# Frame kit for a small FPV quadcopter

**Who needs it**
- Freestyle pilots who build their own camera drones from parts of many brands.
- They buy the bare frame from a dealer, so common parts must fit without rework.
- Volume: 500 kits a year.

**Targets**
- 2.8 inch propellers (71 mm), at least 5 mm apart and 3 mm clear of the body beside them.
- Take-off mass under 250 g with 200 g of the owner's equipment.
- Bare frame within 150 x 115 x 40 mm.
- Four motors, each lifting up to 4.5 N and turning at up to 50,000 rpm. No rigid path may carry their vibration into the camera or flight board.
- Camera tilt adjustable from 25 to 50 degrees.
- Flight board reached by undoing no more than six screws.

**Knocks and pulls**
- Hard landing: 50 N upward at any one motor.
- Nose: 100 N rearward on one side.
- Camera lens: 20 N push.
- Battery and tight strap: 30 N.
- Battery connector: 60 N pull.

**Must fit**
- Motors with four M2 screws on a 9 or 12 mm circle.
- Flight board with a 25.5 mm hole square, for soft mounts with a 3 mm neck.
- Video transmitter with a 20 or 25.5 mm M2 square.
- Cameras 19 to 20 mm wide and high, with one or two M2 screws a side.
- Two 3 mm antenna tubes and a 15 mm battery strap.
- 4S or 6S pack, 25.2 V at most, 15 A steady and 30 A in bursts, on an XT30 plug. The kit includes the plug and an input capacitor.

**Our workshop**
- We cut sheet, machine small metal parts and mould rubber and plastics.
- We cannot print flexible plastics, and we stock no carbon-fibre sheet.

**Design reasoning**

## What 250 g leaves for the frame

With 200 g of equipment, the frame must stay under 50 g. At full thrust the aircraft pulls 4 × 4.5 / (0.25 × 9.81) = 7.3 g, but that is mild for the structure. The landing sets the arms: 50 N at one motor is eleven times its thrust.

## Letting the propellers pass the body

On these short motors the propellers turn level with the space between the plates, so the body has to fit between the discs. In a square layout with 79 mm sides, each disc would reach to 39.5 − 35.6 = 3.9 mm from the centreline, straight through the camera. I therefore stretch the layout sideways to 110 by 79 mm. The discs are then 79 − 71.1 = 7.9 mm apart. The top plate's widest point, 16 mm from the centreline, clears them by 3.4 mm.

## One plate for belly and arms

Separate arms could be replaced singly, but they need a clamp plate. Even one 30 × 30 × 2 mm weighs about 2.5 g, more than the 1 g of mass margin that carbon-fibre plates leave. I make the belly and all four arms in one piece and accept that a broken arm costs the whole bottom plate.

The arms widen towards the body. Where the root blends begin, about 36 mm from the motor, an arm is 9.6 mm wide and 4 mm thick. The landing gives 50 × 36 / (9.6 × 4² / 6) = 70 MPa. At 3 mm thick it would be 125 MPa.

The arms want carbon-fibre laminate, which the workshop doesn't stock. The parts list therefore calls for phenolic laminate, good for about 140 MPa. Strength has a factor of two, but stiffness is poor: 50 × 40³ / (3 × 7000 × 48) gives about 3 mm of bend. I return to this in the check.

Each motor pad has a 4.2 mm centre hole and four slots 2.2 mm wide, which span both screw circles. A pointed guard reaches 11.6 mm from the motor axis. A belly pocket, 30 mm across and 2 mm deep, and the slots through its floor save about 2.7 g, more than that margin. Slots through the nose and tail save another 2 g. None reaches an arm, so the landing sum stands.

## A deck 25 mm up

The top plate is 3 mm phenolic laminate. It rests on two cheeks in front and two posts behind. Front posts with separate camera plates would add about 1.5 g before their screws, so the cheeks do both jobs.

In a solid plate, a 30 N battery load at mid-span would give only 30 × 73.5 / 4 / (26 × 3² / 6) = 14 MPa, but that plate would bring a carbon-fibre frame to about 51 g. A pocket in the underside, 58 × 14 mm and 1.5 mm deep, takes out 1.9 g of carbon fibre. With the pocket and the bevels that the strap needs, the section modulus is 18.5 mm³, and the load gives 30 × 73.5 / 4 / 18.5 = 30 MPa. The strap runs round a 26 mm waist with bevelled lower edges. Lobes at the 25.5 mm holes keep it from sliding. Three die-cut EPDM pads, 1.5 mm thick, carry the pack, and all screw heads lie flush.

## Holding the camera in rubber

The cheeks are milled from 3 mm thick 7075 aluminium, which leaves 0.5 mm walls beside the M2 threads tapped into their edges. A 100 N knock 15.3 mm up sends 100 × 15.3 / 25 = 61 N towards the top plate. Each cheek's brow stands 0.2 mm ahead of that plate's edge and can bear on it.

A moulded silicone damper fills each cheek's window, and the camera screws touch only rubber. The dampers are 20 mm apart and give enough for a 19 mm camera to be drawn tight. A camera with one screw a side turns at 15.2 mm above the bottom plate. A 20 mm body standing upright would reach 25.2 mm and hit the top plate, so that plate is relieved 1.8 mm from below. A camera with two screws a side hangs on an upper hole and locks in a curved slot, from 20 to 55 degrees.

## Floating the flight board

Four M2 × 14 screws stand up from below, made rigid by hidden press nuts. Their 25.5 mm square is turned 45 degrees. A silicone sleeve on each has a 3 mm neck for the board's corner hole and holds the board 4.3 mm above the plate. The nut squeezes the sleeve by only 0.4 mm. That is too little preload to lock a plain nut, so I use self-locking nylon ones, which also can't short the board.

## Plug, capacitor and antennas at the tail

One soft moulding in TPU slides down the posts and carries all three. Lying flat, the plug's holder would be 13 mm wide, but the antenna tubes are at most 9.6 mm apart. The plug therefore stands on edge in a holder 8 mm wide, facing back and 20 degrees up.

Two catches behind the plug's collar take the pull. They are 0.4 mm high, and the plug's keyed corners leave them some 9 mm of width: 60 / (2 × 9 × 0.4) = 8 MPa. The antenna bores taper, so that a 3 mm tube goes in freely and then wedges.

Printing would suit this shape, but the workshop can't print flexible plastic. It is injection moulded with five hand-laid cores, which is tolerable for 500 shots a year.

## Making and buying

At 500 kits, routing from sheet needs no press tool for the plates. The cheeks are milled and the posts turned from 6061 bar. Only the soft pieces justify moulds or a knife die.

Screws, nuts, press nuts, the XT30 plug and the capacitor are bought. The capacitor is rated 35 V against the pack's 25.2 V. The plug comes with an 18 AWG pigtail, so no soldering iron comes near the plug's holder. The capacitor is soldered across the pigtail in the open, and the owner solders the two free ends to the flight board. The pack's lead comes down between the antennas, which keep it from the propellers.

## Assembly and access

Press nuts go into the bottom plate first, then board screws, sleeves and nuts. The dampers snap into the cheeks, and cheeks and posts are screwed on from below. The loaded tail mount slides down the posts, wetted with alcohol. The top plate, with its pads stuck on, closes the frame.

The owner undoes four top screws, 7.5 turns each, and lifts the plate off. The board nuts come off in 5.5 turns.

## Check against the brief

- **Propeller gaps:** met, 7.9 mm between discs and 3.4 mm to the body.
- **Mass:** estimated at 46 g, so 246 g at take-off. Carbon-fibre plates are denser than phenolic ones and add about 3 g, so the flying version comes to 249 g. That leaves only 1 g, so a carbon-fibre frame is to be weighed before release.
- **Size:** met, 131 × 102 × 34 mm over guards, nose, rear motor pads and antenna tubes.
- **Thrust and landing:** missed for flight in phenolic. The arm should survive one 50 N knock at 70 MPa, but it is too soft and has little reserve for repeated crashes. Plates that are to fly must be cut from carbon-fibre laminate to the same outlines. This stays open: the parts list still says phenolic, and the client has yet to be asked to buy in the sheet. The nut holes and thinned belly inside the arm roots also need a landing test.
- **Vibration:** both camera and board sit on silicone; the isolation at speed is to be tested.
- **Camera tilt:** the slot gives 20 to 55 degrees. An upright body clears the relief by 1.6 mm; clearance at full tilt is to be tested with real cameras, as is the rubber's hold on one-screw ones.
- **Access:** met, four screws.
- **Nose knock and lens push:** to be tested.
- **Battery load:** met on strength, about 30 MPa at mid-span against the laminate's 140 MPa.
- **Connector pull:** to be tested, since 8 MPa is high for soft catches. If they slip, the tail mount needs a harder grade of TPU.
- **Fits:** motor, board and transmitter patterns, camera width, strap and XT30 are met. The curved slot suits two-screw cameras with holes about 6.5 mm apart; other spacings aren't shown to fit, so the cameras to be served must be listed and the slot matched to them. Antenna grip is to be tested, because a bore moulded 0.1 mm large loses most of it.
- **Supply:** met by the plug's rating of 15 A, 30 A peak, and the 35 V capacitor; the pigtail's heating in bursts is to be tested.

design.py (build123d, millimetres) builds the pieces and their assembly, and ends with product, the parts list, where each made piece names the folder of its shop programs. Its other words: bodies: what moves as one, the first standing still; joins: how the copies of a body hold; joints: a tree, each at 0 in the pose drawn; after: joints that move first; holds_by: the pair that keeps a setting, or hand, or load; cables: drawn only; order: each copy with the way it comes from, and how far; show: about six seconds of the product at work; comes_out: pulls right out; carries: the load of its use; yearly: how many are made in a year; spec: the ratings, loads, sizes and flows of such a product; tools: tool points with their payload.

FILE: design.py
"""2.8 inch FPV quadcopter frame kit, as sold: without motors, boards, camera and battery.

The nose points to -y, the origin lies under the middle of the flight board; left (+x) and right are the pilot's.
"""
from math import cos, radians, sin, sqrt, tan

from build123d import *


# Screws, M2 x 0.4 throughout; outlines are lists of (x, y, corner radius)
THREAD, PITCH = 2, 0.4
CLEAR_D, SINK_D = 2.2, 4
HEAD_D, HEAD_RIM = 3.8, 0.1  # ISO 7046 head
RECESS_SPAN, RECESS_FLOOR, RECESS_DEPTH, RECESS_W = 2, 0.6, 1.1, 0.5
TOP_SCREW_L = 6
BOTTOM_SCREW_L = 8
BOARD_SCREW_L = 14
NUT_AF, NUT_H, NUT_TURN = 4, 1.6, 10  # ISO 4032
PRESS_FLANGE_D, PRESS_SEAT_D = 4, 4.1
PRESS_FLANGE_H, PRESS_L, PRESS_SUNK = 0.5, 2.5, 0.1  # the flange stays below the face that a motor sits on
PRESS_HOLE_D, PRESS_HOLE_DEPTH = 3.2, 2.8
KNURL_D, KNURL_ROOT_D, KNURL_TEETH = 3.4, 3, 16

# Frame
BOTTOM_T, CLEAR_H, TOP_T = 4, 25, 3
TOP_Z = BOTTOM_T + CLEAR_H
FRAME_H = TOP_Z + TOP_T
EDGE = 0.4  # chamfer round the plates' upper edges
BOARD_SQUARE, SMALL_SQUARE = 25.5, 20  # the standard M2 patterns of flight boards and video transmitters
BOARD_R = BOARD_SQUARE / sqrt(2)  # the flight board stands turned by 45 degrees
POST_X, POST_Y = 9, 37
POST_D, POST_THREAD_L = 4, 5
CHEEK_X, CHEEK_Y, CHEEK_T = 12.9, -30, 3  # middle plane, heel, thickness
CHEEK_TOP_SCREW = -6.5  # from the heel
CHEEK_FOOT_SCREWS, CHEEK_THREAD_L = (-2, -11), 4.6  # the 0.5 walls beside them bear 30 MPa at 0.25 N m

# Bottom plate
MOTOR_X = 55
ARMS = [(-37.5, -27, -24), (41.5, 31, 27)]  # front, rear: the motor's y, the arm's angle, the pad's angle
ARM_L, ARM_ROOT_W, ARM_END_W = 56, 11.2, 6.6
MOTOR_CIRCLES, SHAFT_D = (9, 12), 4.2  # motors 1304 to 1804: four M2 on either circle
LOBE_SPAN, LOBE_W, LOBE_BLEND, NECK_BLEND = 19, 7, 2, 3
GUARD_L, GUARD_ANGLE, GUARD_R, GUARD_NUT = 13.6, 32, 2.2, 7.4
NOSE_NUT_Y = -47.5
NOSE = [(0, -53, 3.8), (6.8, -45.6, 12), (15.8, -42.7, 3.5), (15.8, -18, 0)]
WAIST = [(9, -14, 0), (22.9, 0, 3.4), (9, 14, 0)]
TAIL_W, TAIL_LOBE_R, TAIL_NOTCH_R, TAIL_NOTCH_Y = 26, 4, 10, 37.8
ROOT_BLENDS = [((15.8, -23), 4), ((12.5, -10), 6.8), ((13, 10), 6.5), ((13, 22), 5.5)]  # near which point, radius
BELLY_D, BELLY_DEPTH = 30, 2
VENT_W, VENT_EDGE = 2.5, 0.35
BELLY_VENTS = [(0, 3, 14), (4, 8.5, 13.4), (4, -5.6, 5.6), (8, 3.6, 11.4), (12, -6.2, 6.2)]  # x, y from, y to
DECK_VENTS = [(0, -44, -31.3), (4, -44, -31.3), (0, -29, -22.7), (4, -29, -22.7), (8, -41, -22.7),
              (0, 22.3, 34), (4, 21.3, 34), (8, 21.3, 31.5)]

# Top plate
FRONT_X, WAIST_X, REAR_X = 14, 13, 11  # half widths
TOP_OUTLINE = [(5.6, -31.3, 1.5), (10.2, -40.3, 1.5), (FRONT_X, -40.3, 2), (16, -37.3, 2), (16, -31.6, 2), (FRONT_X, -28.6, 3),
               (FRONT_X, -BOARD_SQUARE / 2, 0), (WAIST_X, -BOARD_SQUARE / 2, 0), (WAIST_X, BOARD_SQUARE / 2, 0),
               (REAR_X, BOARD_SQUARE / 2, 0), (REAR_X, POST_Y, 0)]
TOP_LOBE_R, TOP_TAIL_LOBE_R = 3, 3.8
TOP_BLENDS = [((FRONT_X, -15.5), 2), ((WAIST_X, -10), 2), ((WAIST_X, 10), 2), ((REAR_X, 15), 4.5), ((REAR_X, 34), 3)]
SPARE_HOLE_Y = -32.3
STRAP_BEVEL, STRAP_W = 1.6, 15  # under the waist, for a 15 mm battery strap
RELIEF_DEPTH = 1.8  # headroom for the tilted camera's upper corners
RELIEF_Y, RELIEF_W, RELIEF_L, RELIEF_R = -35.5, 21.4, 14, 1.7
TOP_POCKET_Y, TOP_POCKET_W, TOP_POCKET_L, TOP_POCKET_DEPTH = 3, 14, 58, 1.5  # saves mass from below, between the video transmitter's screws

# Battery pads, self-adhesive
PAD_PITCH, PAD_SPAN, PAD_W, PAD_H, PAD_CORNER, PAD_EDGE = 20.3, 19.3, 6, 1.5, 0.9, 0.4

# Cheeks and camera dampers, side view: x back from the heel, y up from the bottom plate
CHEEK_STEP_X, CHEEK_ARM_X, CHEEK_H, CHEEK_BEVEL, CHEEK_EDGE = -10.5, -3.8, 27.5, 0.8, 0.3
WINDOW_TOP, BAY_X, BAY_FLOOR, HEEL_H = 21.3, -4.3, 3.3, 8.7
TOOTH_X, TOOTH_TIP = -5.4, 16.6  # the arm's tooth stands in a pocket of the damper and, with the heel, takes a push on the lens
CHEEK_FRONT = [(CHEEK_STEP_X, CHEEK_H, 0), (-13.7, CHEEK_H, 1.5), (-21.5, 15.3, 2), (-21.5, 7.5, 2), (-15.7, 0, 0)]
CHEEK_HEEL = [(0, 0, 0), (0, 4.5, 2), (-1.5, HEEL_H, 0.8)]
CHEEK_WINDOW = [(BAY_X, HEEL_H, 0.8), (BAY_X, BAY_FLOOR, 1.6), (-8, BAY_FLOOR, 1.6), (-9.8, 7, 2), (-16.6, 14, 1.5), (-16.6, 16.1, 1.5),
                (-8.5, WINDOW_TOP, 2), (TOOTH_X, WINDOW_TOP, 0.8), (TOOTH_X, TOOTH_TIP, 0.6), (CHEEK_ARM_X, TOOTH_TIP, 0.6)]
CHEEK_STEP = [(CHEEK_ARM_X, CLEAR_H, 0), (CHEEK_STEP_X, CLEAR_H, 0)]
STEP_RELIEF_D = 1.8  # clears the top plate's square edge
CHEEK_POCKET, POCKET_DEPTH = [(-19.6, 13.6, 0.9), (-19.6, 8.6, 0.9), (-15.1, 2.8, 0.9), (-12.7, 2.8, 0.9), (-12.7, 7.6, 0.9), (-17.6, 13.6, 0.9)], 2
LIP_SEATS, SEAT_DEPTH = [[(-2.5, WINDOW_TOP, 0.9), (-14.8, WINDOW_TOP, 0.9), (-18.1, 16.1, 0.9), (-13, 15, 0.9), (-2.5, 15, 0.9)],
                         [(-9, 6.5, 0.9), (-9, -2, 0.9), (BAY_X, -2, 0.9), (BAY_X, 6.5, 0.9)]], 1.2
CAMERA_W = 20  # micro cameras, 19 or 20 square, M2 side screws
DAMPER_FLANGE = [(-3.5, 10.6, 2), (-3.5, 2.5, 2.4), (-8.6, 2.5, 2.4), (-17.4, 13.7, 2.3), (-17.4, 16.5, 2.3),
                 (-7.8, 22.7, 2.8), (0.3, 23.3, 1.5), (1.8, 22, 1.5), (1.6, 18.5, 2)]
FLANGE_T, FLANGE_RIM, DAMPER_SEAT = 0.7, 0.8, 2.2  # the camera screws' heads bear on the seat, below the cheek's outer face
DAMPER_RIB = [(2, 9.1, 0), (2, 17.6, 0), (-2.4, 17.9, 1.5), (-3.4, 19.4, 1), (-3.4, 21, 0.3), (-6.9, 21, 0.6), (-6.4, 15.2, 3),
              (-6.9, 12.7, 1.5), (-10.6, 11, 0.6), (-8.6, 9.1, 0.6)]  # flush with the cheek; it closes the tooth's pocket from outside
DAMPER_LIPS = [[(-17.2, 16.7, 0.5), (-15.9, 15.9, 0.5), (-11.4, 18.8, 0.5), (-10.3, 21, 0.5), (-13.3, 21, 1), (-16, 18.8, 1.5)],
               [(-8.6, 1.5, 0.8), (-4.7, 1.5, 0.8), (-4.7, 4.1, 0.5), (-8.6, 4.1, 0.5)]]
# A camera with one screw a side, at mid height, turns on CAMERA_PIVOT, and the squeezed rubber holds its tilt; it clears both plates from 0 to
# 55 degrees. A camera with two screws a side, TILT_R apart about mid height, hangs on UPPER_HOLE and locks in the curved slot at 20 to 55 degrees.
CAMERA_PIVOT, UPPER_HOLE, CAMERA_HOLE_D = (-8.5, 15.2), (-9.3, 18.7), 2
TILT_R, TILT_FROM, TILT_SWEEP = 6.5, 215, 35
SHORT_SLOTS, SHORT_SLOT_L, SHORT_SLOT_ANGLE = [(-6.7, 6.6), (-1.4, 20.2)], 1.4, -30

# Board dampers: (diameter, height of its top), from the plate up; the 3 mm neck takes the board's corner holes
DAMPER_STEPS = [(5.3, 3.1), (4.8, 3.5), (5.3, 4.3), (3, 5.5), (5.3, 6.3), (4, 7.3), (5.4, 8.2)]
BOARD_DAMPER_H, DAMPER_EDGE = DAMPER_STEPS[-1][1], 0.2
DAMPER_BORE, DAMPER_SQUEEZE = 2, 0.4  # the squeeze is set by the nut
NUT_Z = BOTTOM_T + BOARD_DAMPER_H - DAMPER_SQUEEZE

# Tail mount of TPU, 95 Shore A, from the middle between the posts' feet. It grips all that it holds, and is drawn free.
SLEEVE_D, LEAD_IN = 6.4, 0.3
GRIP, RING_GRIP = 0.2, 0.5  # sleeves and pocket are so much smaller than post and plug, the shallow ring than the capacitor
SLEEVE_H = CLEAR_H + 0.3  # the plates squeeze the sleeves before they seat on the posts
CUT_OUT_Z, CUT_OUT_PITCH, CUT_OUT_SPAN, CUT_OUT_W, CUT_OUT_ANGLE = 12.7, 5.7, 4.2, 1.1, 55
DECK_T, DECK_EDGE, RING_D, CAP_Y = 2.3, 0.4, 13.8, -9
DECK_OUTLINE = [(4, -5.4, 0), (8, -5.4, 0.7), (8.4, -7.1, 0.6), (9.7, -7.1, 0.6), (9.7, 0, 0), (7.6, 0, 0), (5.6, -2.4, 3)]
RING_BLEND = ((5.9, -5.4), 0.6)
TUBE_MOUTH, TUBE_LEAN, TUBE_SPLAY, TUBE_D, TUBE_L = (7.8, 10.3, 28.6), 27.5, 8, 6, 22
TUBE_BORE = 3.3
TUBE_BORE_END, TUBE_BORE_L = 2.6, 26  # open right through and 2.8 at the foot: a U.FL plug pushes through, and it grips a 3 mm antenna tube
CAP_D, CAP_H, CAP_EDGE = 8, 9, 0.5
CAP_FLOOR, CAP_LEAD_D, CAP_LEAD_PITCH = 0.8, 0.6, 3.5
CAP_LEAD_L = {1: 4.4, -1: 2}  # plus and minus, cut to meet the pigtail
XT_W, XT_T, XT_L, XT_PINS, XT_PIN_D = 10.2, 5.2, 10.7, 5, 2  # XT30 plug
XT_SHROUD, XT_KEY, XT_FLOOR, XT_PIN_L = 0.5, 1.4, 4.2, 5
XT_COLLAR, XT_GRIP_L, XT_GRIP_DEPTH = 0.8, 2.5, 0.5  # the finger recess across each wide face
XT_CUP_D, XT_CUP_L = 2.8, 3.5  # solder cups in heat shrink
WIRE_D, WIRE_X, PIGTAIL_L, PIGTAIL_Z = 2.3, 1.2, 22, 17  # 18 AWG leads, side by side; their free ends reach the flight board's rear corner
HOLDER_EDGE, HOLDER_RISE, HOLDER_R = (8.8, 25), 20, 0.8  # y and z of the plug holder's upper rear edge, its slope, its corners
HOLDER_WALL, LEAD_SLOT_W, CATCH_LAND = 1.5, 3.4, 0.8

ON_FLOOR = (Align.CENTER, Align.CENTER, Align.MIN)
HANGING = (Align.CENTER, Align.CENTER, Align.MAX)


def both_sides(points):
    return [(side * x, y) for x, y in points for side in (1, -1)]


def square(size):
    return both_sides([(size / 2, -size / 2), (size / 2, size / 2)])


def polar(origin, radius, angle):
    return origin[0] + radius * cos(radians(angle)), origin[1] + radius * sin(radians(angle))


MOTORS = both_sides([(MOTOR_X, y) for y, _, _ in ARMS])
BOARD_SCREWS = [polar((0, 0), BOARD_R, angle) for angle in range(0, 360, 90)]
PRESS_NUTS = [*both_sides([polar((MOTOR_X, y), GUARD_NUT, angle) for y, angle, _ in ARMS]), *square(BOARD_SQUARE), (0, NOSE_NUT_Y),
              *BOARD_SCREWS]  # the last four make the board screws rigid studs; they lie under the dampers
POSTS = both_sides([(POST_X, POST_Y)])
BOTTOM_SCREWS = both_sides([(CHEEK_X, CHEEK_Y + along) for along in CHEEK_FOOT_SCREWS]) + POSTS
TOP_SCREWS = both_sides([(CHEEK_X, CHEEK_Y + CHEEK_TOP_SCREW)]) + POSTS
TOP_HOLES = TOP_SCREWS + square(BOARD_SQUARE) + square(SMALL_SQUARE) + both_sides([(CHEEK_X, SPARE_HOLE_Y)])
PADS = [(0, k * PAD_PITCH) for k in (-1, 0, 1)]
CHEEK_INSIDE = CHEEK_X - CHEEK_T / 2
DAMPER_PROUD = CHEEK_INSIDE - CAMERA_W / 2
LIP_Z = CHEEK_T - SEAT_DEPTH
PRESS_SEAT_DEPTH = PRESS_SUNK + PRESS_FLANGE_H


def blend(sketch, places):
    """Rounds the corner of the sketch that lies nearest to each place."""
    for (x, y), radius in places:
        sketch = sketch.fillet_2d(radius, [sketch.vertices().sort_by_distance((x, y, 0))[0]])
    return sketch


def outline(corners):
    """A face through (x, y, corner radius)."""
    face = Face(Wire.make_polygon([(x, y) for x, y, _ in corners]))
    face = blend(face, [((x, y), radius) for x, y, radius in corners if radius])
    return face if face.normal_at().Z > 0 else -face


def symmetric(corners):
    """The whole of an outline whose +x half is given."""
    return corners + [(-x, y, r) for x, y, r in reversed(corners) if x]


def on_both_sides(places):
    return [((side * x, y), radius) for (x, y), radius in places for side in (1, -1)]


def cross_sketch(span, width, end_radius, root_radius):
    """A diagonal cross with rounded corners."""
    with BuildSketch() as cross:
        for angle in (45, -45):
            if end_radius == width / 2:
                SlotOverall(span, width, rotation=angle)
            else:
                RectangleRounded(span, width, end_radius, rotation=angle)
        fillet(cross.vertices().sort_by_distance((0, 0, 0))[:4], root_radius)
    return cross.sketch


def arm_sketch(twist):
    """One arm along -x from its motor axis, with the lobed pad and the pointed guard."""
    guard_half = GUARD_L / 2 * tan(radians(GUARD_ANGLE))
    pad = cross_sketch(LOBE_SPAN, LOBE_W, LOBE_W / 2, LOBE_BLEND).rotate(Axis.Z, twist)
    beam = outline([(0, -ARM_END_W / 2, 0), (0, ARM_END_W / 2, 0), (-ARM_L, ARM_ROOT_W / 2, 0), (-ARM_L, -ARM_ROOT_W / 2, 0)])
    guard = outline([(0, 0, 0), (GUARD_L / 2, -guard_half, 0), (GUARD_L, 0, GUARD_R), (GUARD_L / 2, guard_half, 0)])
    with BuildSketch() as arm:
        add([pad, beam, guard])
    reach = LOBE_SPAN / 2 - LOBE_BLEND
    return blend(arm.face(), [((x, side * ARM_END_W / 2), radius) for x, radius in ((-reach, NECK_BLEND), (reach, LOBE_BLEND)) for side in (1, -1)])


def tail_sketch(lobe_radius):
    """The two lobes round the posts and the hollow between them."""
    notch_y = TAIL_NOTCH_Y + TAIL_NOTCH_R
    with BuildSketch() as tail:
        with Locations(*POSTS):
            Circle(lobe_radius)
        with Locations((0, POST_Y)):
            Rectangle(2 * POST_X, 2 * lobe_radius)
        with Locations((0, notch_y)):
            Circle(TAIL_NOTCH_R, mode=Mode.SUBTRACT)
    return blend(tail.face(), on_both_sides([((POST_X - lobe_radius / 2, POST_Y + lobe_radius), lobe_radius)]))


def bottom_sketch():
    belly = outline(symmetric(NOSE + WAIST + [(TAIL_W / 2, WAIST[-1][1], 0), (TAIL_W / 2, POST_Y, 0)]))
    arms = [Location((MOTOR_X, y), angle) * arm_sketch(pad_angle - angle) for y, angle, pad_angle in ARMS]
    tail = tail_sketch(TAIL_LOBE_R)
    with BuildSketch() as plate:
        add(arms)
        mirror(about=Plane.YZ)
        add([belly, tail])
    return blend(plate.face(), on_both_sides(ROOT_BLENDS))


def vents_sketch(vents, mirror_lengthwise=False):
    with BuildSketch() as slots:
        for x, start, end in vents:
            with Locations((x, (start + end) / 2)):
                SlotOverall(end - start, VENT_W, rotation=90)
        mirror(about=Plane.YZ)
        if mirror_lengthwise:
            mirror(about=Plane.XZ)
    return slots.sketch


def motor_holes_sketch():
    small, large = MOTOR_CIRCLES
    with BuildSketch() as holes:
        for y, _, pad_angle in ARMS:
            with Locations((MOTOR_X, y)):
                Circle(SHAFT_D / 2)
                with PolarLocations((small + large) / 4, 4, start_angle=pad_angle + 45):
                    SlotCenterToCenter((large - small) / 2, CLEAR_D)
        mirror(about=Plane.YZ)
    return holes.sketch


def make_bottom_plate():
    profile, motor_holes = bottom_sketch(), motor_holes_sketch()
    deck_vents, belly_vents = vents_sketch(DECK_VENTS), vents_sketch(BELLY_VENTS, True)
    with BuildPart() as plate:
        extrude(profile, BOTTOM_T, dir=(0, 0, 1))
        for openings in (motor_holes, deck_vents):
            extrude(openings, BOTTOM_T, dir=(0, 0, 1), mode=Mode.SUBTRACT)
        with Locations((0, 0, BOTTOM_T)):
            Cylinder(BELLY_D / 2, BELLY_DEPTH, align=HANGING, mode=Mode.SUBTRACT)
        chamfer(plate.faces().sort_by(Axis.Z)[-1].edges(), EDGE)
        extrude(belly_vents, BOTTOM_T, dir=(0, 0, 1), mode=Mode.SUBTRACT)
        belly_floor = plate.faces().filter_by(Plane.XY).sort_by(Axis.Z)[1]
        chamfer([e for wire in belly_floor.inner_wires() for e in wire.edges()], VENT_EDGE)
        with Locations(*[(x, y, BOTTOM_T) for x, y in PRESS_NUTS]):
            CounterBoreHole(CLEAR_D / 2, PRESS_HOLE_D / 2, PRESS_HOLE_DEPTH)
            Cylinder(PRESS_SEAT_D / 2, PRESS_SEAT_DEPTH, align=HANGING, mode=Mode.SUBTRACT)
        with Locations(*[Location((x, y, 0), (180, 0, 0)) for x, y in BOARD_SCREWS + BOTTOM_SCREWS]):
            CounterSinkHole(CLEAR_D / 2, SINK_D / 2, counter_sink_angle=90)
    return plate.part


def top_sketch():
    strip, tail = outline(symmetric(TOP_OUTLINE)), tail_sketch(TOP_TAIL_LOBE_R)
    with BuildSketch() as plate:
        add([strip, tail])
        with Locations(*square(BOARD_SQUARE)):
            Circle(TOP_LOBE_R)
    return blend(plate.face(), on_both_sides(TOP_BLENDS))


def relief_sketch():
    with BuildSketch() as relief:
        with Locations((0, RELIEF_Y)):
            RectangleRounded(RELIEF_W, RELIEF_L, RELIEF_R)
    return relief.sketch


def make_top_plate():
    profile, relief = top_sketch(), relief_sketch()
    with BuildPart() as plate:
        extrude(profile, TOP_T, dir=(0, 0, 1))
        chamfer(plate.faces().sort_by(Axis.Z)[-1].edges(), EDGE)
        with Locations(*[(x, y, TOP_T) for x, y in TOP_HOLES]):
            CounterSinkHole(CLEAR_D / 2, SINK_D / 2, counter_sink_angle=90)
        extrude(relief, RELIEF_DEPTH, dir=(0, 0, 1), mode=Mode.SUBTRACT)
        with BuildSketch():
            with Locations((0, TOP_POCKET_Y)):
                RectangleRounded(TOP_POCKET_W, TOP_POCKET_L, RELIEF_R)
        extrude(amount=TOP_POCKET_DEPTH, mode=Mode.SUBTRACT)
        with BuildSketch(Plane.XZ):
            with Locations(*both_sides([(WAIST_X, 0)])):
                Polygon((-STRAP_BEVEL, 0), (STRAP_BEVEL, 0), (0, STRAP_BEVEL), align=None)
        extrude(amount=STRAP_W / 2, both=True, mode=Mode.SUBTRACT)
        with GridLocations(2 * WAIST_X, STRAP_W, 2, 2):
            Cone(STRAP_BEVEL, 0, STRAP_BEVEL, align=ON_FLOOR, mode=Mode.SUBTRACT)
    return plate.part


def make_battery_pad():
    """Cut from self-adhesive sheet; the knife draws its upper edge round."""
    cross = cross_sketch(PAD_SPAN, PAD_W, PAD_CORNER, PAD_CORNER)
    with BuildPart() as pad:
        extrude(cross, PAD_H)
        fillet(pad.faces().sort_by(Axis.Z)[-1].edges(), PAD_EDGE)
    return pad.part


def cheek_sketch():
    profile = outline(CHEEK_FRONT + CHEEK_HEEL + CHEEK_WINDOW + CHEEK_STEP)
    with BuildSketch() as cheek:
        add(profile)
        with Locations(polar(CHEEK_STEP[-1], STEP_RELIEF_D / 2 - 0.1, 45)):
            Circle(STEP_RELIEF_D / 2, mode=Mode.SUBTRACT)
    return cheek.face()


def edges_along(face, corners):
    """The edges of a face from the first to the last of these corners of its outline."""
    path = Wire.make_polygon([(x, y, face.center().Z) for x, y, _ in corners], close=False)
    return [e for e in face.outer_wire().edges() if all(path.distance_to(e @ t) < 0.35 for t in (0.1, 0.5, 0.9))]


def make_left_cheek():
    """Lies on its inner face."""
    profile, pocket, seats = cheek_sketch(), outline(CHEEK_POCKET), [outline(seat) for seat in LIP_SEATS]
    outside = Location((0, 0, CHEEK_T))
    with BuildPart() as cheek:
        extrude(profile, CHEEK_T, dir=(0, 0, 1))
        chamfer(edges_along(cheek.faces().sort_by(Axis.Z)[-1], CHEEK_FRONT), CHEEK_BEVEL)
        chamfer(edges_along(cheek.faces().sort_by(Axis.Z)[-1], CHEEK_HEEL + CHEEK_WINDOW + CHEEK_STEP[:1]), CHEEK_EDGE)
        extrude(outside * pocket, POCKET_DEPTH, dir=(0, 0, -1), mode=Mode.SUBTRACT)
        chamfer(cheek.faces().sort_by(Axis.Z)[-1].inner_wires()[0].edges(), CHEEK_EDGE)
        for seat in seats:
            extrude(outside * seat, SEAT_DEPTH, dir=(0, 0, -1), mode=Mode.SUBTRACT)
        with Locations(*[Location((x, 0, CHEEK_T / 2), (90, 0, 0)) for x in CHEEK_FOOT_SCREWS]):
            Cylinder(THREAD / 2, CHEEK_THREAD_L, align=HANGING, mode=Mode.SUBTRACT)
            Cylinder((THREAD - PITCH) / 2, CHEEK_THREAD_L + 2 * PITCH, align=HANGING, mode=Mode.SUBTRACT)
        with Locations(Location((CHEEK_TOP_SCREW, CLEAR_H, CHEEK_T / 2), (-90, 0, 0))):
            Cylinder(THREAD / 2, CHEEK_THREAD_L, align=HANGING, mode=Mode.SUBTRACT)
    return cheek.part


def make_right_cheek():
    left = make_left_cheek()
    with BuildPart() as cheek:
        add(left)
        mirror(about=Plane.XY, mode=Mode.REPLACE)
    return cheek.part


def camera_holes_sketch():
    with BuildSketch() as holes:
        with BuildLine() as tilt:
            CenterArc(UPPER_HOLE, TILT_R, TILT_FROM, TILT_SWEEP)
        SlotArc(tilt.wire(), CLEAR_D)
        with Locations(CAMERA_PIVOT, UPPER_HOLE):
            Circle(CAMERA_HOLE_D / 2)
        with Locations(*SHORT_SLOTS):
            SlotCenterToCenter(SHORT_SLOT_L, CAMERA_HOLE_D, rotation=SHORT_SLOT_ANGLE)
    return holes.sketch


def make_left_camera_damper():
    """In its cheek's coordinates: it hangs on the tooth, the flange bears on the inner face, two lips catch in the seats outside."""
    flange, rib, holes = outline(DAMPER_FLANGE), outline(DAMPER_RIB), camera_holes_sketch()
    lips = [outline(lip) for lip in DAMPER_LIPS]
    plug, cushion = flange - cheek_sketch(), Face(flange.outer_wire().offset_2d(-FLANGE_RIM))
    with BuildPart() as damper:
        extrude(flange, FLANGE_T, dir=(0, 0, -1))
        extrude(cushion, DAMPER_PROUD, dir=(0, 0, -1))
        extrude(plug, DAMPER_SEAT, dir=(0, 0, 1))
        extrude(Location((0, 0, -DAMPER_PROUD)) * holes, DAMPER_PROUD + DAMPER_SEAT, dir=(0, 0, 1), mode=Mode.SUBTRACT)
        chamfer([e for w in damper.faces().sort_by(Axis.Z)[0].inner_wires() for e in w.edges()], CHEEK_EDGE)
        for catch in (rib & flange, *lips):
            extrude(Location((0, 0, LIP_Z)) * catch, SEAT_DEPTH, dir=(0, 0, 1))
    return damper.part


def make_right_camera_damper():
    left = make_left_camera_damper()
    with BuildPart() as damper:
        add(left)
        mirror(about=Plane.XY, mode=Mode.REPLACE)
    return damper.part


def make_board_damper():
    with BuildPart() as damper:
        with BuildSketch(Plane.XZ) as section:
            below = 0
            for diameter, top in DAMPER_STEPS:
                with Locations((DAMPER_BORE / 2, below)):
                    Rectangle((diameter - DAMPER_BORE) / 2, top - below, align=Align.MIN)
                below = top
            fillet([corner for rims in section.vertices().group_by(Axis.X)[-2:] for corner in rims], DAMPER_EDGE)
        revolve(axis=Axis.Z)
    return damper.part


def make_post():
    with BuildPart() as post:
        Cylinder(POST_D / 2, CLEAR_H, align=ON_FLOOR)
        chamfer(post.edges().filter_by(GeomType.CIRCLE), LEAD_IN)
        with Locations(Location((0, 0, 0), (180, 0, 0)), Location((0, 0, CLEAR_H))):
            Cylinder(THREAD / 2, POST_THREAD_L, align=HANGING, mode=Mode.SUBTRACT)
            Cylinder((THREAD - PITCH) / 2, POST_THREAD_L + 2 * PITCH, align=HANGING, mode=Mode.SUBTRACT)
    return post.part


POCKET_W, POCKET_T = XT_W - GRIP, XT_T - GRIP
HOLDER_W, HOLDER_T = POCKET_W + 2 * HOLDER_WALL, POCKET_T + 2 * HOLDER_WALL
XT_AXIS = Vector(0, *polar((0, 0), 1, HOLDER_RISE))
XT_MOUTH = Vector(0, *polar(HOLDER_EDGE, HOLDER_W / 2, HOLDER_RISE - 90))
XT_PLANE = Plane(XT_MOUTH - XT_AXIS * XT_L, x_dir=Vector(1, 0, 0).cross(XT_AXIS), z_dir=XT_AXIS)  # the plug stands on edge, sunk to its rim
HOLDER_FRONT = XT_PLANE.offset(-HOLDER_WALL)
LEAN, SPLAY = radians(TUBE_LEAN), radians(TUBE_SPLAY)
TUBES = [Plane((side * TUBE_MOUTH[0], *TUBE_MOUTH[1:]), z_dir=(side * sin(SPLAY), cos(SPLAY) * sin(LEAN), cos(SPLAY) * cos(LEAN))) for side in (1, -1)]
SLEEVES = both_sides([(POST_X, 0)])


def deck_sketch():
    ears = outline(symmetric(DECK_OUTLINE))
    with BuildSketch() as deck:
        add(ears)
        with Locations((0, CAP_Y)):
            Circle(RING_D / 2)
    return blend(deck.face(), on_both_sides([RING_BLEND]))


def cut_outs_sketch():
    """The three crosses in a sleeve's outer side."""
    with BuildSketch() as crosses:
        with Locations((0, CUT_OUT_Z)), GridLocations(0, CUT_OUT_PITCH, 1, 3):
            for angle in (CUT_OUT_ANGLE, -CUT_OUT_ANGLE):
                SlotOverall(CUT_OUT_SPAN, CUT_OUT_W, rotation=angle)
    return crosses.sketch


def make_tail_mount():
    """Post sleeves, capacitor deck, two antenna tubes and the XT30 holder between them, in one."""
    deck, cut_outs = deck_sketch(), cut_outs_sketch()
    bore, ring_bore, crest = POST_D - GRIP, CAP_D - RING_GRIP, XT_T / 2 - XT_GRIP_DEPTH
    with BuildPart() as mount:
        extrude(deck, DECK_T, dir=(0, 0, 1))
        fillet(mount.faces().sort_by(Axis.Z)[-1].edges(), DECK_EDGE)
        with Locations(*TUBES):
            Cylinder(TUBE_D / 2, TUBE_L, align=HANGING)
        with Locations(HOLDER_FRONT):  # the tubes end flush with the holder, so that their bores open forward
            Box(HOLDER_W + TUBE_D, 2 * POST_X, TUBE_D, align=HANGING, mode=Mode.SUBTRACT)
        with BuildSketch(HOLDER_FRONT):
            RectangleRounded(HOLDER_W, HOLDER_T, HOLDER_R)
        extrude(amount=HOLDER_WALL + XT_L)
        with Locations(*SLEEVES):
            Cylinder(SLEEVE_D / 2, SLEEVE_H, align=ON_FLOOR)
        with Locations(XT_PLANE):  # the plug's pocket, whose floor takes the push of plugging in
            Box(POCKET_W, POCKET_T, XT_L, align=ON_FLOOR, mode=Mode.SUBTRACT)
        chamfer(mount.faces().filter_by(XT_PLANE).sort_by(XT_PLANE.location.z_axis)[-1].inner_wires()[0].edges(), LEAD_IN)
        with BuildSketch(Plane(XT_PLANE.origin, x_dir=XT_PLANE.y_dir, z_dir=XT_PLANE.x_dir)):  # two catches behind the plug's collar take the pull
            Polygon((POCKET_T / 2, XT_COLLAR), (POCKET_T / 2, XT_COLLAR + XT_GRIP_L), (crest, XT_COLLAR + CATCH_LAND), (crest, XT_COLLAR), align=None)
            mirror(about=Plane.YZ)
        extrude(amount=POCKET_W / 2, both=True)
        with BuildSketch(XT_PLANE):  # the plug's leads pass through the floor
            SlotCenterToCenter(XT_PINS, LEAD_SLOT_W)
        extrude(amount=-HOLDER_WALL, mode=Mode.SUBTRACT)
        with Locations(*TUBES):
            Cone(TUBE_BORE_END / 2, TUBE_BORE / 2, TUBE_BORE_L, align=HANGING, mode=Mode.SUBTRACT)
        with Locations(*SLEEVES):
            Cylinder(bore / 2, SLEEVE_H, align=ON_FLOOR, mode=Mode.SUBTRACT)
            Cone(bore / 2 + LEAD_IN, bore / 2, LEAD_IN, align=ON_FLOOR, mode=Mode.SUBTRACT)
        with Locations((0, CAP_Y, CAP_FLOOR)):
            Cylinder(ring_bore / 2, DECK_T, align=ON_FLOOR, mode=Mode.SUBTRACT)
        with Locations((0, CAP_Y, DECK_T)):
            Cone(ring_bore / 2, ring_bore / 2 + LEAD_IN, LEAD_IN, align=HANGING, mode=Mode.SUBTRACT)
        for side in (1, -1):
            extrude(Plane.YZ.offset(side * POST_X) * cut_outs, SLEEVE_D, dir=(side, 0, 0), mode=Mode.SUBTRACT)
    return mount.part


def make_xt30_plug():
    """Keyed shroud with two pins, along z from its solder face."""
    with BuildPart() as plug:
        with BuildSketch() as body:
            Rectangle(XT_W, XT_T)
            chamfer(body.vertices().group_by(Axis.X)[0], XT_KEY)
        extrude(amount=XT_L)
        with BuildSketch(Plane.XY.offset(XT_FLOOR)):
            add(body.sketch_local)
            offset(amount=-XT_SHROUD)
        extrude(amount=XT_L, mode=Mode.SUBTRACT)
        with Locations((0, 0, XT_COLLAR)), GridLocations(0, XT_T, 1, 2):
            Box(XT_W, 2 * XT_GRIP_DEPTH, XT_GRIP_L, align=ON_FLOOR, mode=Mode.SUBTRACT)
        with GridLocations(XT_PINS, 0, 2, 1):
            Cylinder(XT_PIN_D / 2, XT_FLOOR + XT_PIN_L, align=ON_FLOOR)
            Cylinder(XT_CUP_D / 2, XT_CUP_L, align=HANGING)
    return plug.part


def make_capacitor():
    """Stands leads up."""
    with BuildPart() as can:
        Cylinder(CAP_D / 2, CAP_H, align=ON_FLOOR)
        fillet(can.edges().filter_by(GeomType.CIRCLE), CAP_EDGE)
        for side, length in CAP_LEAD_L.items():
            with Locations((side * CAP_LEAD_PITCH / 2, 0, CAP_H)):
                Cylinder(CAP_LEAD_D / 2, length, align=ON_FLOOR)
    return can.part


def make_press_nut():
    """Its straight knurl cuts its own grooves in the plate."""
    teeth = [polar((0, 0), (KNURL_D, KNURL_ROOT_D)[k % 2] / 2, k * 180 / KNURL_TEETH) for k in range(2 * KNURL_TEETH)]
    with BuildPart() as nut:
        Cylinder(KNURL_ROOT_D / 2, PRESS_L, align=HANGING)
        with BuildSketch():
            Polygon(*teeth, align=None)
        extrude(amount=LEAD_IN - PRESS_L)
        Cylinder(PRESS_FLANGE_D / 2, PRESS_FLANGE_H, align=HANGING)
        Hole(THREAD / 2)
    return nut.part


def make_screw(length):
    """ISO 7046 countersunk screw with a cross recess; the head's face is at z = 0."""
    cone = (HEAD_D - THREAD) / 2
    with BuildPart() as screw:
        with BuildSketch(Plane.XZ):
            Polygon((0, 0), (0, -length), (THREAD / 2 - PITCH / 2, -length), (THREAD / 2, PITCH / 2 - length), (THREAD / 2, -HEAD_RIM - cone),
                    (HEAD_D / 2, -HEAD_RIM), (HEAD_D / 2, 0), align=None)
        revolve(axis=Axis.Z)
        for plane in (Plane.XZ, Plane.YZ):
            with BuildSketch(plane.rotated((0, 0, 45))):
                Polygon((-RECESS_SPAN / 2, 0), (-RECESS_FLOOR / 2, -RECESS_DEPTH), (RECESS_FLOOR / 2, -RECESS_DEPTH), (RECESS_SPAN / 2, 0), align=None)
            extrude(amount=RECESS_W / 2, both=True, mode=Mode.SUBTRACT)
    return screw.part


def make_nut():
    with BuildPart() as nut:
        with BuildSketch():
            RegularPolygon(NUT_AF / 2, 6, major_radius=False)
        extrude(amount=NUT_H)
        with BuildSketch(Plane.XZ):
            Polygon((THREAD / 2, 0), (NUT_AF / 2, 0), (NUT_AF / 2 + NUT_H * cos(radians(30)), NUT_H / 2), (NUT_AF / 2, NUT_H), (THREAD / 2, NUT_H), align=None)
        revolve(axis=Axis.Z, mode=Mode.INTERSECT)
    return nut.part


if __name__ == "__main__":
    pad, board_damper, post, press_nut, nut = make_battery_pad(), make_board_damper(), make_post(), make_press_nut(), make_nut()
    top_screw, bottom_screw, board_screw = make_screw(TOP_SCREW_L), make_screw(BOTTOM_SCREW_L), make_screw(BOARD_SCREW_L)
    left, right = (Location(Plane((side * CHEEK_INSIDE, CHEEK_Y, BOTTOM_T), x_dir=(0, 1, 0), z_dir=(1, 0, 0))) for side in (1, -1))
    tail = Location((0, POST_Y, BOTTOM_T))
    assembly = Compound(children=[
        Location((0, 0, 0)) * make_bottom_plate(),  # Bottom plate-1
        *[Location((x, y, BOTTOM_T - PRESS_SUNK)) * press_nut for x, y in PRESS_NUTS],  # Press nut
        *[Location((x, y, 0), (180, 0, 0)) * board_screw for x, y in BOARD_SCREWS],  # Board screw
        *[Location((x, y, BOTTOM_T)) * board_damper for x, y in BOARD_SCREWS],  # Board damper
        *[Location((x, y, NUT_Z), (0, 0, NUT_TURN)) * nut for x, y in BOARD_SCREWS],  # Board nut
        left * make_left_cheek(),  # Left cheek-1
        right * make_right_cheek(),  # Right cheek-1
        left * make_left_camera_damper(),  # Left camera damper-1
        right * make_right_camera_damper(),  # Right camera damper-1
        *[Location((x, y, BOTTOM_T)) * post for x, y in POSTS],  # Post
        *[Location((x, y, 0), (180, 0, 0)) * bottom_screw for x, y in BOTTOM_SCREWS],  # Bottom screw
        tail * make_tail_mount(),  # Tail mount-1
        tail * Location(XT_PLANE) * make_xt30_plug(),  # XT30 plug-1
        tail * Location((0, CAP_Y, CAP_FLOOR)) * make_capacitor(),  # Capacitor-1
        Location((0, 0, TOP_Z)) * make_top_plate(),  # Top plate-1
        *[Location((x, y, FRAME_H)) * pad for x, y in PADS],  # Battery pad
        *[Location((x, y, FRAME_H)) * top_screw for x, y in TOP_SCREWS],  # Top screw
    ])


def copies(name, places):
    return [f"{name}-{k + 1}" for k in range(len(places))]


def thread(male, start, end):
    return {"male": male, "d": THREAD, "pitch": PITCH, "from": start, "to": end}


def screw_entry(length):
    return {"bought": f"countersunk screw ISO 7046 M2x{length}, cross recess, steel 8.8, coated with thread locker",
            "material": "bolt steel 23MnB4", "finish": "blackened steel", "threads": [thread(True, [0, 0, -HEAD_RIM - (HEAD_D - THREAD) / 2], [0, 0, -length])]}


def pigtail_lead(finish, side):
    """Two runs: from a solder cup of the plug to a lead of the capacitor, and on to the tinned end; plus is the plug's square, upper side."""
    tail = Vector(0, POST_Y, BOTTOM_T)
    cup = tail + XT_PLANE.from_local_coords((side * XT_PINS / 2, 0, -XT_CUP_L))
    splice = tail + Vector(side * WIRE_X, CAP_Y, CAP_FLOOR + CAP_H + CAP_LEAD_L[side])
    end = tail + Vector(side * WIRE_X, CAP_Y - PIGTAIL_L, PIGTAIL_Z)
    points = [["frame", list(cup), list(-XT_AXIS)], ["frame", list(splice), [0, -XT_AXIS.Y, -side * XT_AXIS.Z]], ["frame", list(end), [0, -1, 0]]]
    return [{"d": WIRE_D, "finish": finish, "through": run} for run in (points[:2], points[1:])]


UP, DOWN, BACK = [0, 0, 1], [0, 0, -1], [0, 1, 0]
BROW_X, BROW_Y, _ = CHEEK_FRONT[2]
SCREW_COPIES, NUT_COPIES = copies("Top screw", TOP_SCREWS), copies("Board nut", BOARD_SCREWS)
TOP_LIFT = 15
SCREW_OUT = (TOP_LIFT + TOP_SCREW_L) / PITCH * 360  # a top screw is free after 7.5 turns; the rest is a straight lift by hand
NUT_OFF = (BOARD_SCREW_L - NUT_Z) / PITCH * 360
SCREWS_OUT = {f"undo {name.lower()}": SCREW_OUT for name in SCREW_COPIES}
NUTS_OFF = {f"undo {name.lower()}": NUT_OFF for name in NUT_COPIES}
CARBON = "phenolic laminate"
product = {
    "name": "2.8 inch FPV quadcopter carbon frame",
    "yearly": 500,
    "pieces": {
        "Bottom plate": {"folder": "bottom_plate", "material": CARBON, "finish": "#3a3a38 plastic"},
        "Top plate": {"folder": "top_plate", "material": CARBON, "finish": "#2b2a29 plastic"},
        "Left cheek": {"folder": "left_cheek", "material": "aluminium 7075-T6", "finish": "#1e1e1e anodised"},
        "Right cheek": {"folder": "right_cheek", "material": "aluminium 7075-T6", "finish": "#1e1e1e anodised"},
        "Left camera damper": {"folder": "left_camera_damper", "material": "silicone", "finish": "black rubber"},
        "Right camera damper": {"folder": "right_camera_damper", "material": "silicone", "finish": "black rubber"},
        "Post": {"folder": "post", "material": "aluminium 6061-T6", "finish": "#d84e20 anodised"},
        "Tail mount": {"folder": "tail_mount", "material": "TPU", "finish": "black rubber"},
        "Battery pad": {"folder": "battery_pad", "material": "rubber EPDM", "finish": "#fe610e rubber"},
        "Board damper": {"folder": "board_damper", "material": "silicone", "finish": "#d84e20 rubber"},
        "Press nut": {"bought": "knurled flanged press nut M2 x 2.5, for a 3.2 hole", "material": "stainless steel 304", "finish": "#787877 steel",
                      "threads": [thread(False, [0, 0, 0], [0, 0, -PRESS_L])]},
        "Top screw": screw_entry(TOP_SCREW_L),
        "Bottom screw": screw_entry(BOTTOM_SCREW_L),
        "Board screw": screw_entry(BOARD_SCREW_L),
        "Board nut": {"bought": "self-locking nylon hexagon nut M2, ISO 4032 sizes, undersize thread", "material": "PA6", "finish": "black plastic",
                      "threads": [thread(False, [0, 0, 0], [0, 0, NUT_H])]},  # it grips the stud without preload, and cannot short the board
        "XT30 plug": {"bought": "XT30U-M battery connector, 2 pins, 15 A, 30 A peak, with soldered and heat-shrunk 18 AWG pigtail",
                      "material": "PA6", "finish": "yellow plastic", "grams": 0.8},
        "Capacitor": {"bought": "low-ESR polymer capacitor 220 uF 35 V, 8 x 9, radial leads", "material": "aluminium", "finish": "aluminium", "grams": 0.9},
    },
    "bodies": {"frame": ["Bottom plate-1"], "top": ["Top plate-1", *copies("Battery pad", PADS)],
               **{name.lower(): [name] for name in SCREW_COPIES + NUT_COPIES}},
    "joins": [
        *[[name, "Bottom plate-1", "press"] for name in copies("Press nut", PRESS_NUTS)],
        *[[name, "Top plate-1", "glue"] for name in copies("Battery pad", PADS)],  # acrylic adhesive film on the whole back
        ["Left camera damper-1", "Left cheek-1", "snap"],  # hung on the tooth, then pushed in by thumb until the lips spring out
        ["Right camera damper-1", "Right cheek-1", "snap"],
        *[["Tail mount-1", name, "press"] for name in copies("Post", POSTS)],
        ["XT30 plug-1", "Tail mount-1", "snap"],
        ["Capacitor-1", "Tail mount-1", "press"],
    ],
    # The kit has no drive. Its owner undoes the top screws, lifts the top plate off and runs the board nuts up, to fit the flight board.
    "joints": [
        *[{"name": f"undo {name.lower()}", "type": "screw", "on": "frame", "moves": name.lower(), "at": [x, y, TOP_Z], "axis": UP,
           "pitch": PITCH, "range": [0, SCREW_OUT], "comes_out": True} for name, (x, y) in zip(SCREW_COPIES, TOP_SCREWS)],
        {"name": "lift top", "type": "slide", "on": "frame", "moves": "top", "at": [0, 0, TOP_Z], "axis": UP, "range": [0, TOP_LIFT],
         "comes_out": True, "after": SCREWS_OUT, "holds_by": "hand"},  # nothing guides it: the plate is lifted off freely
        *[{"name": f"undo {name.lower()}", "type": "screw", "on": "frame", "moves": name.lower(), "at": [x, y, NUT_Z], "axis": UP,
           "pitch": PITCH, "range": [0, NUT_OFF], "comes_out": True, "holds_by": [name, damper]}
          for name, damper, (x, y) in zip(NUT_COPIES, copies("Board damper", BOARD_SCREWS), BOARD_SCREWS)],
    ],
    "show": [{"move": SCREWS_OUT, "seconds": 1.3}, {"move": {"lift top": TOP_LIFT}, "seconds": 0.8}, {"move": NUTS_OFF, "seconds": 1},
             {"move": dict.fromkeys(NUTS_OFF, 0), "seconds": 1}, {"move": {"lift top": 0}, "seconds": 0.8}, {"move": dict.fromkeys(SCREWS_OUT, 0), "seconds": 1.3}],
    # Supply: one rail from the owner's 4S or 6S pack, 25.2 V at most, 15 A and 30 A in bursts, at the XT30 plug; the pack's lead comes down between
    # the two antennas, which keep it from the propellers. The plug is bought with its 18 AWG pigtail on. The capacitor is soldered across the pigtail
    # in the open, and the joints are sleeved; the owner solders the two free ends to the flight board, so no iron comes near the holder. Such aircraft
    # have no fuse and no stop button: the flight board limits the current, the radio disarms the motors, and pulling the plug isolates them.
    "cables": pigtail_lead("red rubber", 1) + pigtail_lead("black rubber", -1),
    "order": [
        {"put": ["Bottom plate-1"]},
        {"put": copies("Press nut", PRESS_NUTS), "from": UP, "travel": 10},
        {"put": copies("Board screw", BOARD_SCREWS), "from": DOWN, "travel": 20},
        {"put": copies("Board damper", BOARD_SCREWS), "from": UP, "travel": 15},
        {"put": copies("Board nut", BOARD_SCREWS), "from": UP, "travel": 10},
        {"group": "left side", "steps": [{"put": ["Left cheek-1"]}, {"put": ["Left camera damper-1"], "from": [-1, 0, 0], "travel": 10}]},
        {"group": "right side", "steps": [{"put": ["Right cheek-1"]}, {"put": ["Right camera damper-1"], "from": [1, 0, 0], "travel": 10}]},
        {"put": ["@left side"], "from": UP, "travel": 20},
        {"put": ["@right side"], "from": UP, "travel": 20},
        {"put": copies("Post", POSTS), "from": UP, "travel": 20},
        {"put": copies("Bottom screw", BOTTOM_SCREWS), "from": DOWN, "travel": 15},
        {"group": "tail", "steps": [{"put": ["Tail mount-1"]}, {"put": ["XT30 plug-1"], "from": list(XT_AXIS), "travel": 20},  # pigtail first
                                    {"put": ["Capacitor-1"], "from": UP, "travel": 30}]},
        {"put": ["@tail"], "from": UP, "travel": 35},  # the sleeves are wetted with alcohol to slide down the posts
        {"group": "top", "steps": [{"put": ["Top plate-1"]}, {"put": copies("Battery pad", PADS), "from": UP, "travel": 10}]},
        {"put": ["@top"], "from": UP, "travel": 20},
        {"put": copies("Top screw", TOP_SCREWS), "from": UP, "travel": 15},
    ],
    "tools": [{"on": "Battery pad-2", "at": [0, 0, FRAME_H + PAD_H], "payload_kg": 0.2}],  # half is the battery here, the rest motors, boards and camera elsewhere
    "carries": [{"on": copies("Battery pad", PADS), "newtons": 30}],  # a 100 g battery at the 7 g of full thrust, and its strap drawn tight
    "spec": {
        "grams": 46,
        "loads": [
            *[{"on": "Bottom plate-1", "newtons": 4.5, "way": UP, "at": [x, y, BOTTOM_T]} for x, y in MOTORS],  # full thrust
            {"on": "Bottom plate-1", "newtons": 50, "way": UP, "at": [*MOTORS[-1], 0]},  # a hard landing on one arm: 250 g at 20 g
            {"on": "Left cheek-1", "newtons": 100, "way": BACK, "at": [CHEEK_X, CHEEK_Y + BROW_X, BOTTOM_T + BROW_Y]},  # a knock on the nose
            {"on": "XT30 plug-1", "newtons": 60, "way": list(XT_AXIS), "at": [0, POST_Y + XT_MOUTH.Y, BOTTOM_T + XT_MOUTH.Z]},  # three times its unplugging pull
        ],
        "mates": [["Bottom plate-1", f"holes {BOARD_SQUARE}"], ["Top plate-1", f"holes {BOARD_SQUARE}"], ["Top plate-1", f"holes {SMALL_SQUARE}"]],
    },
}
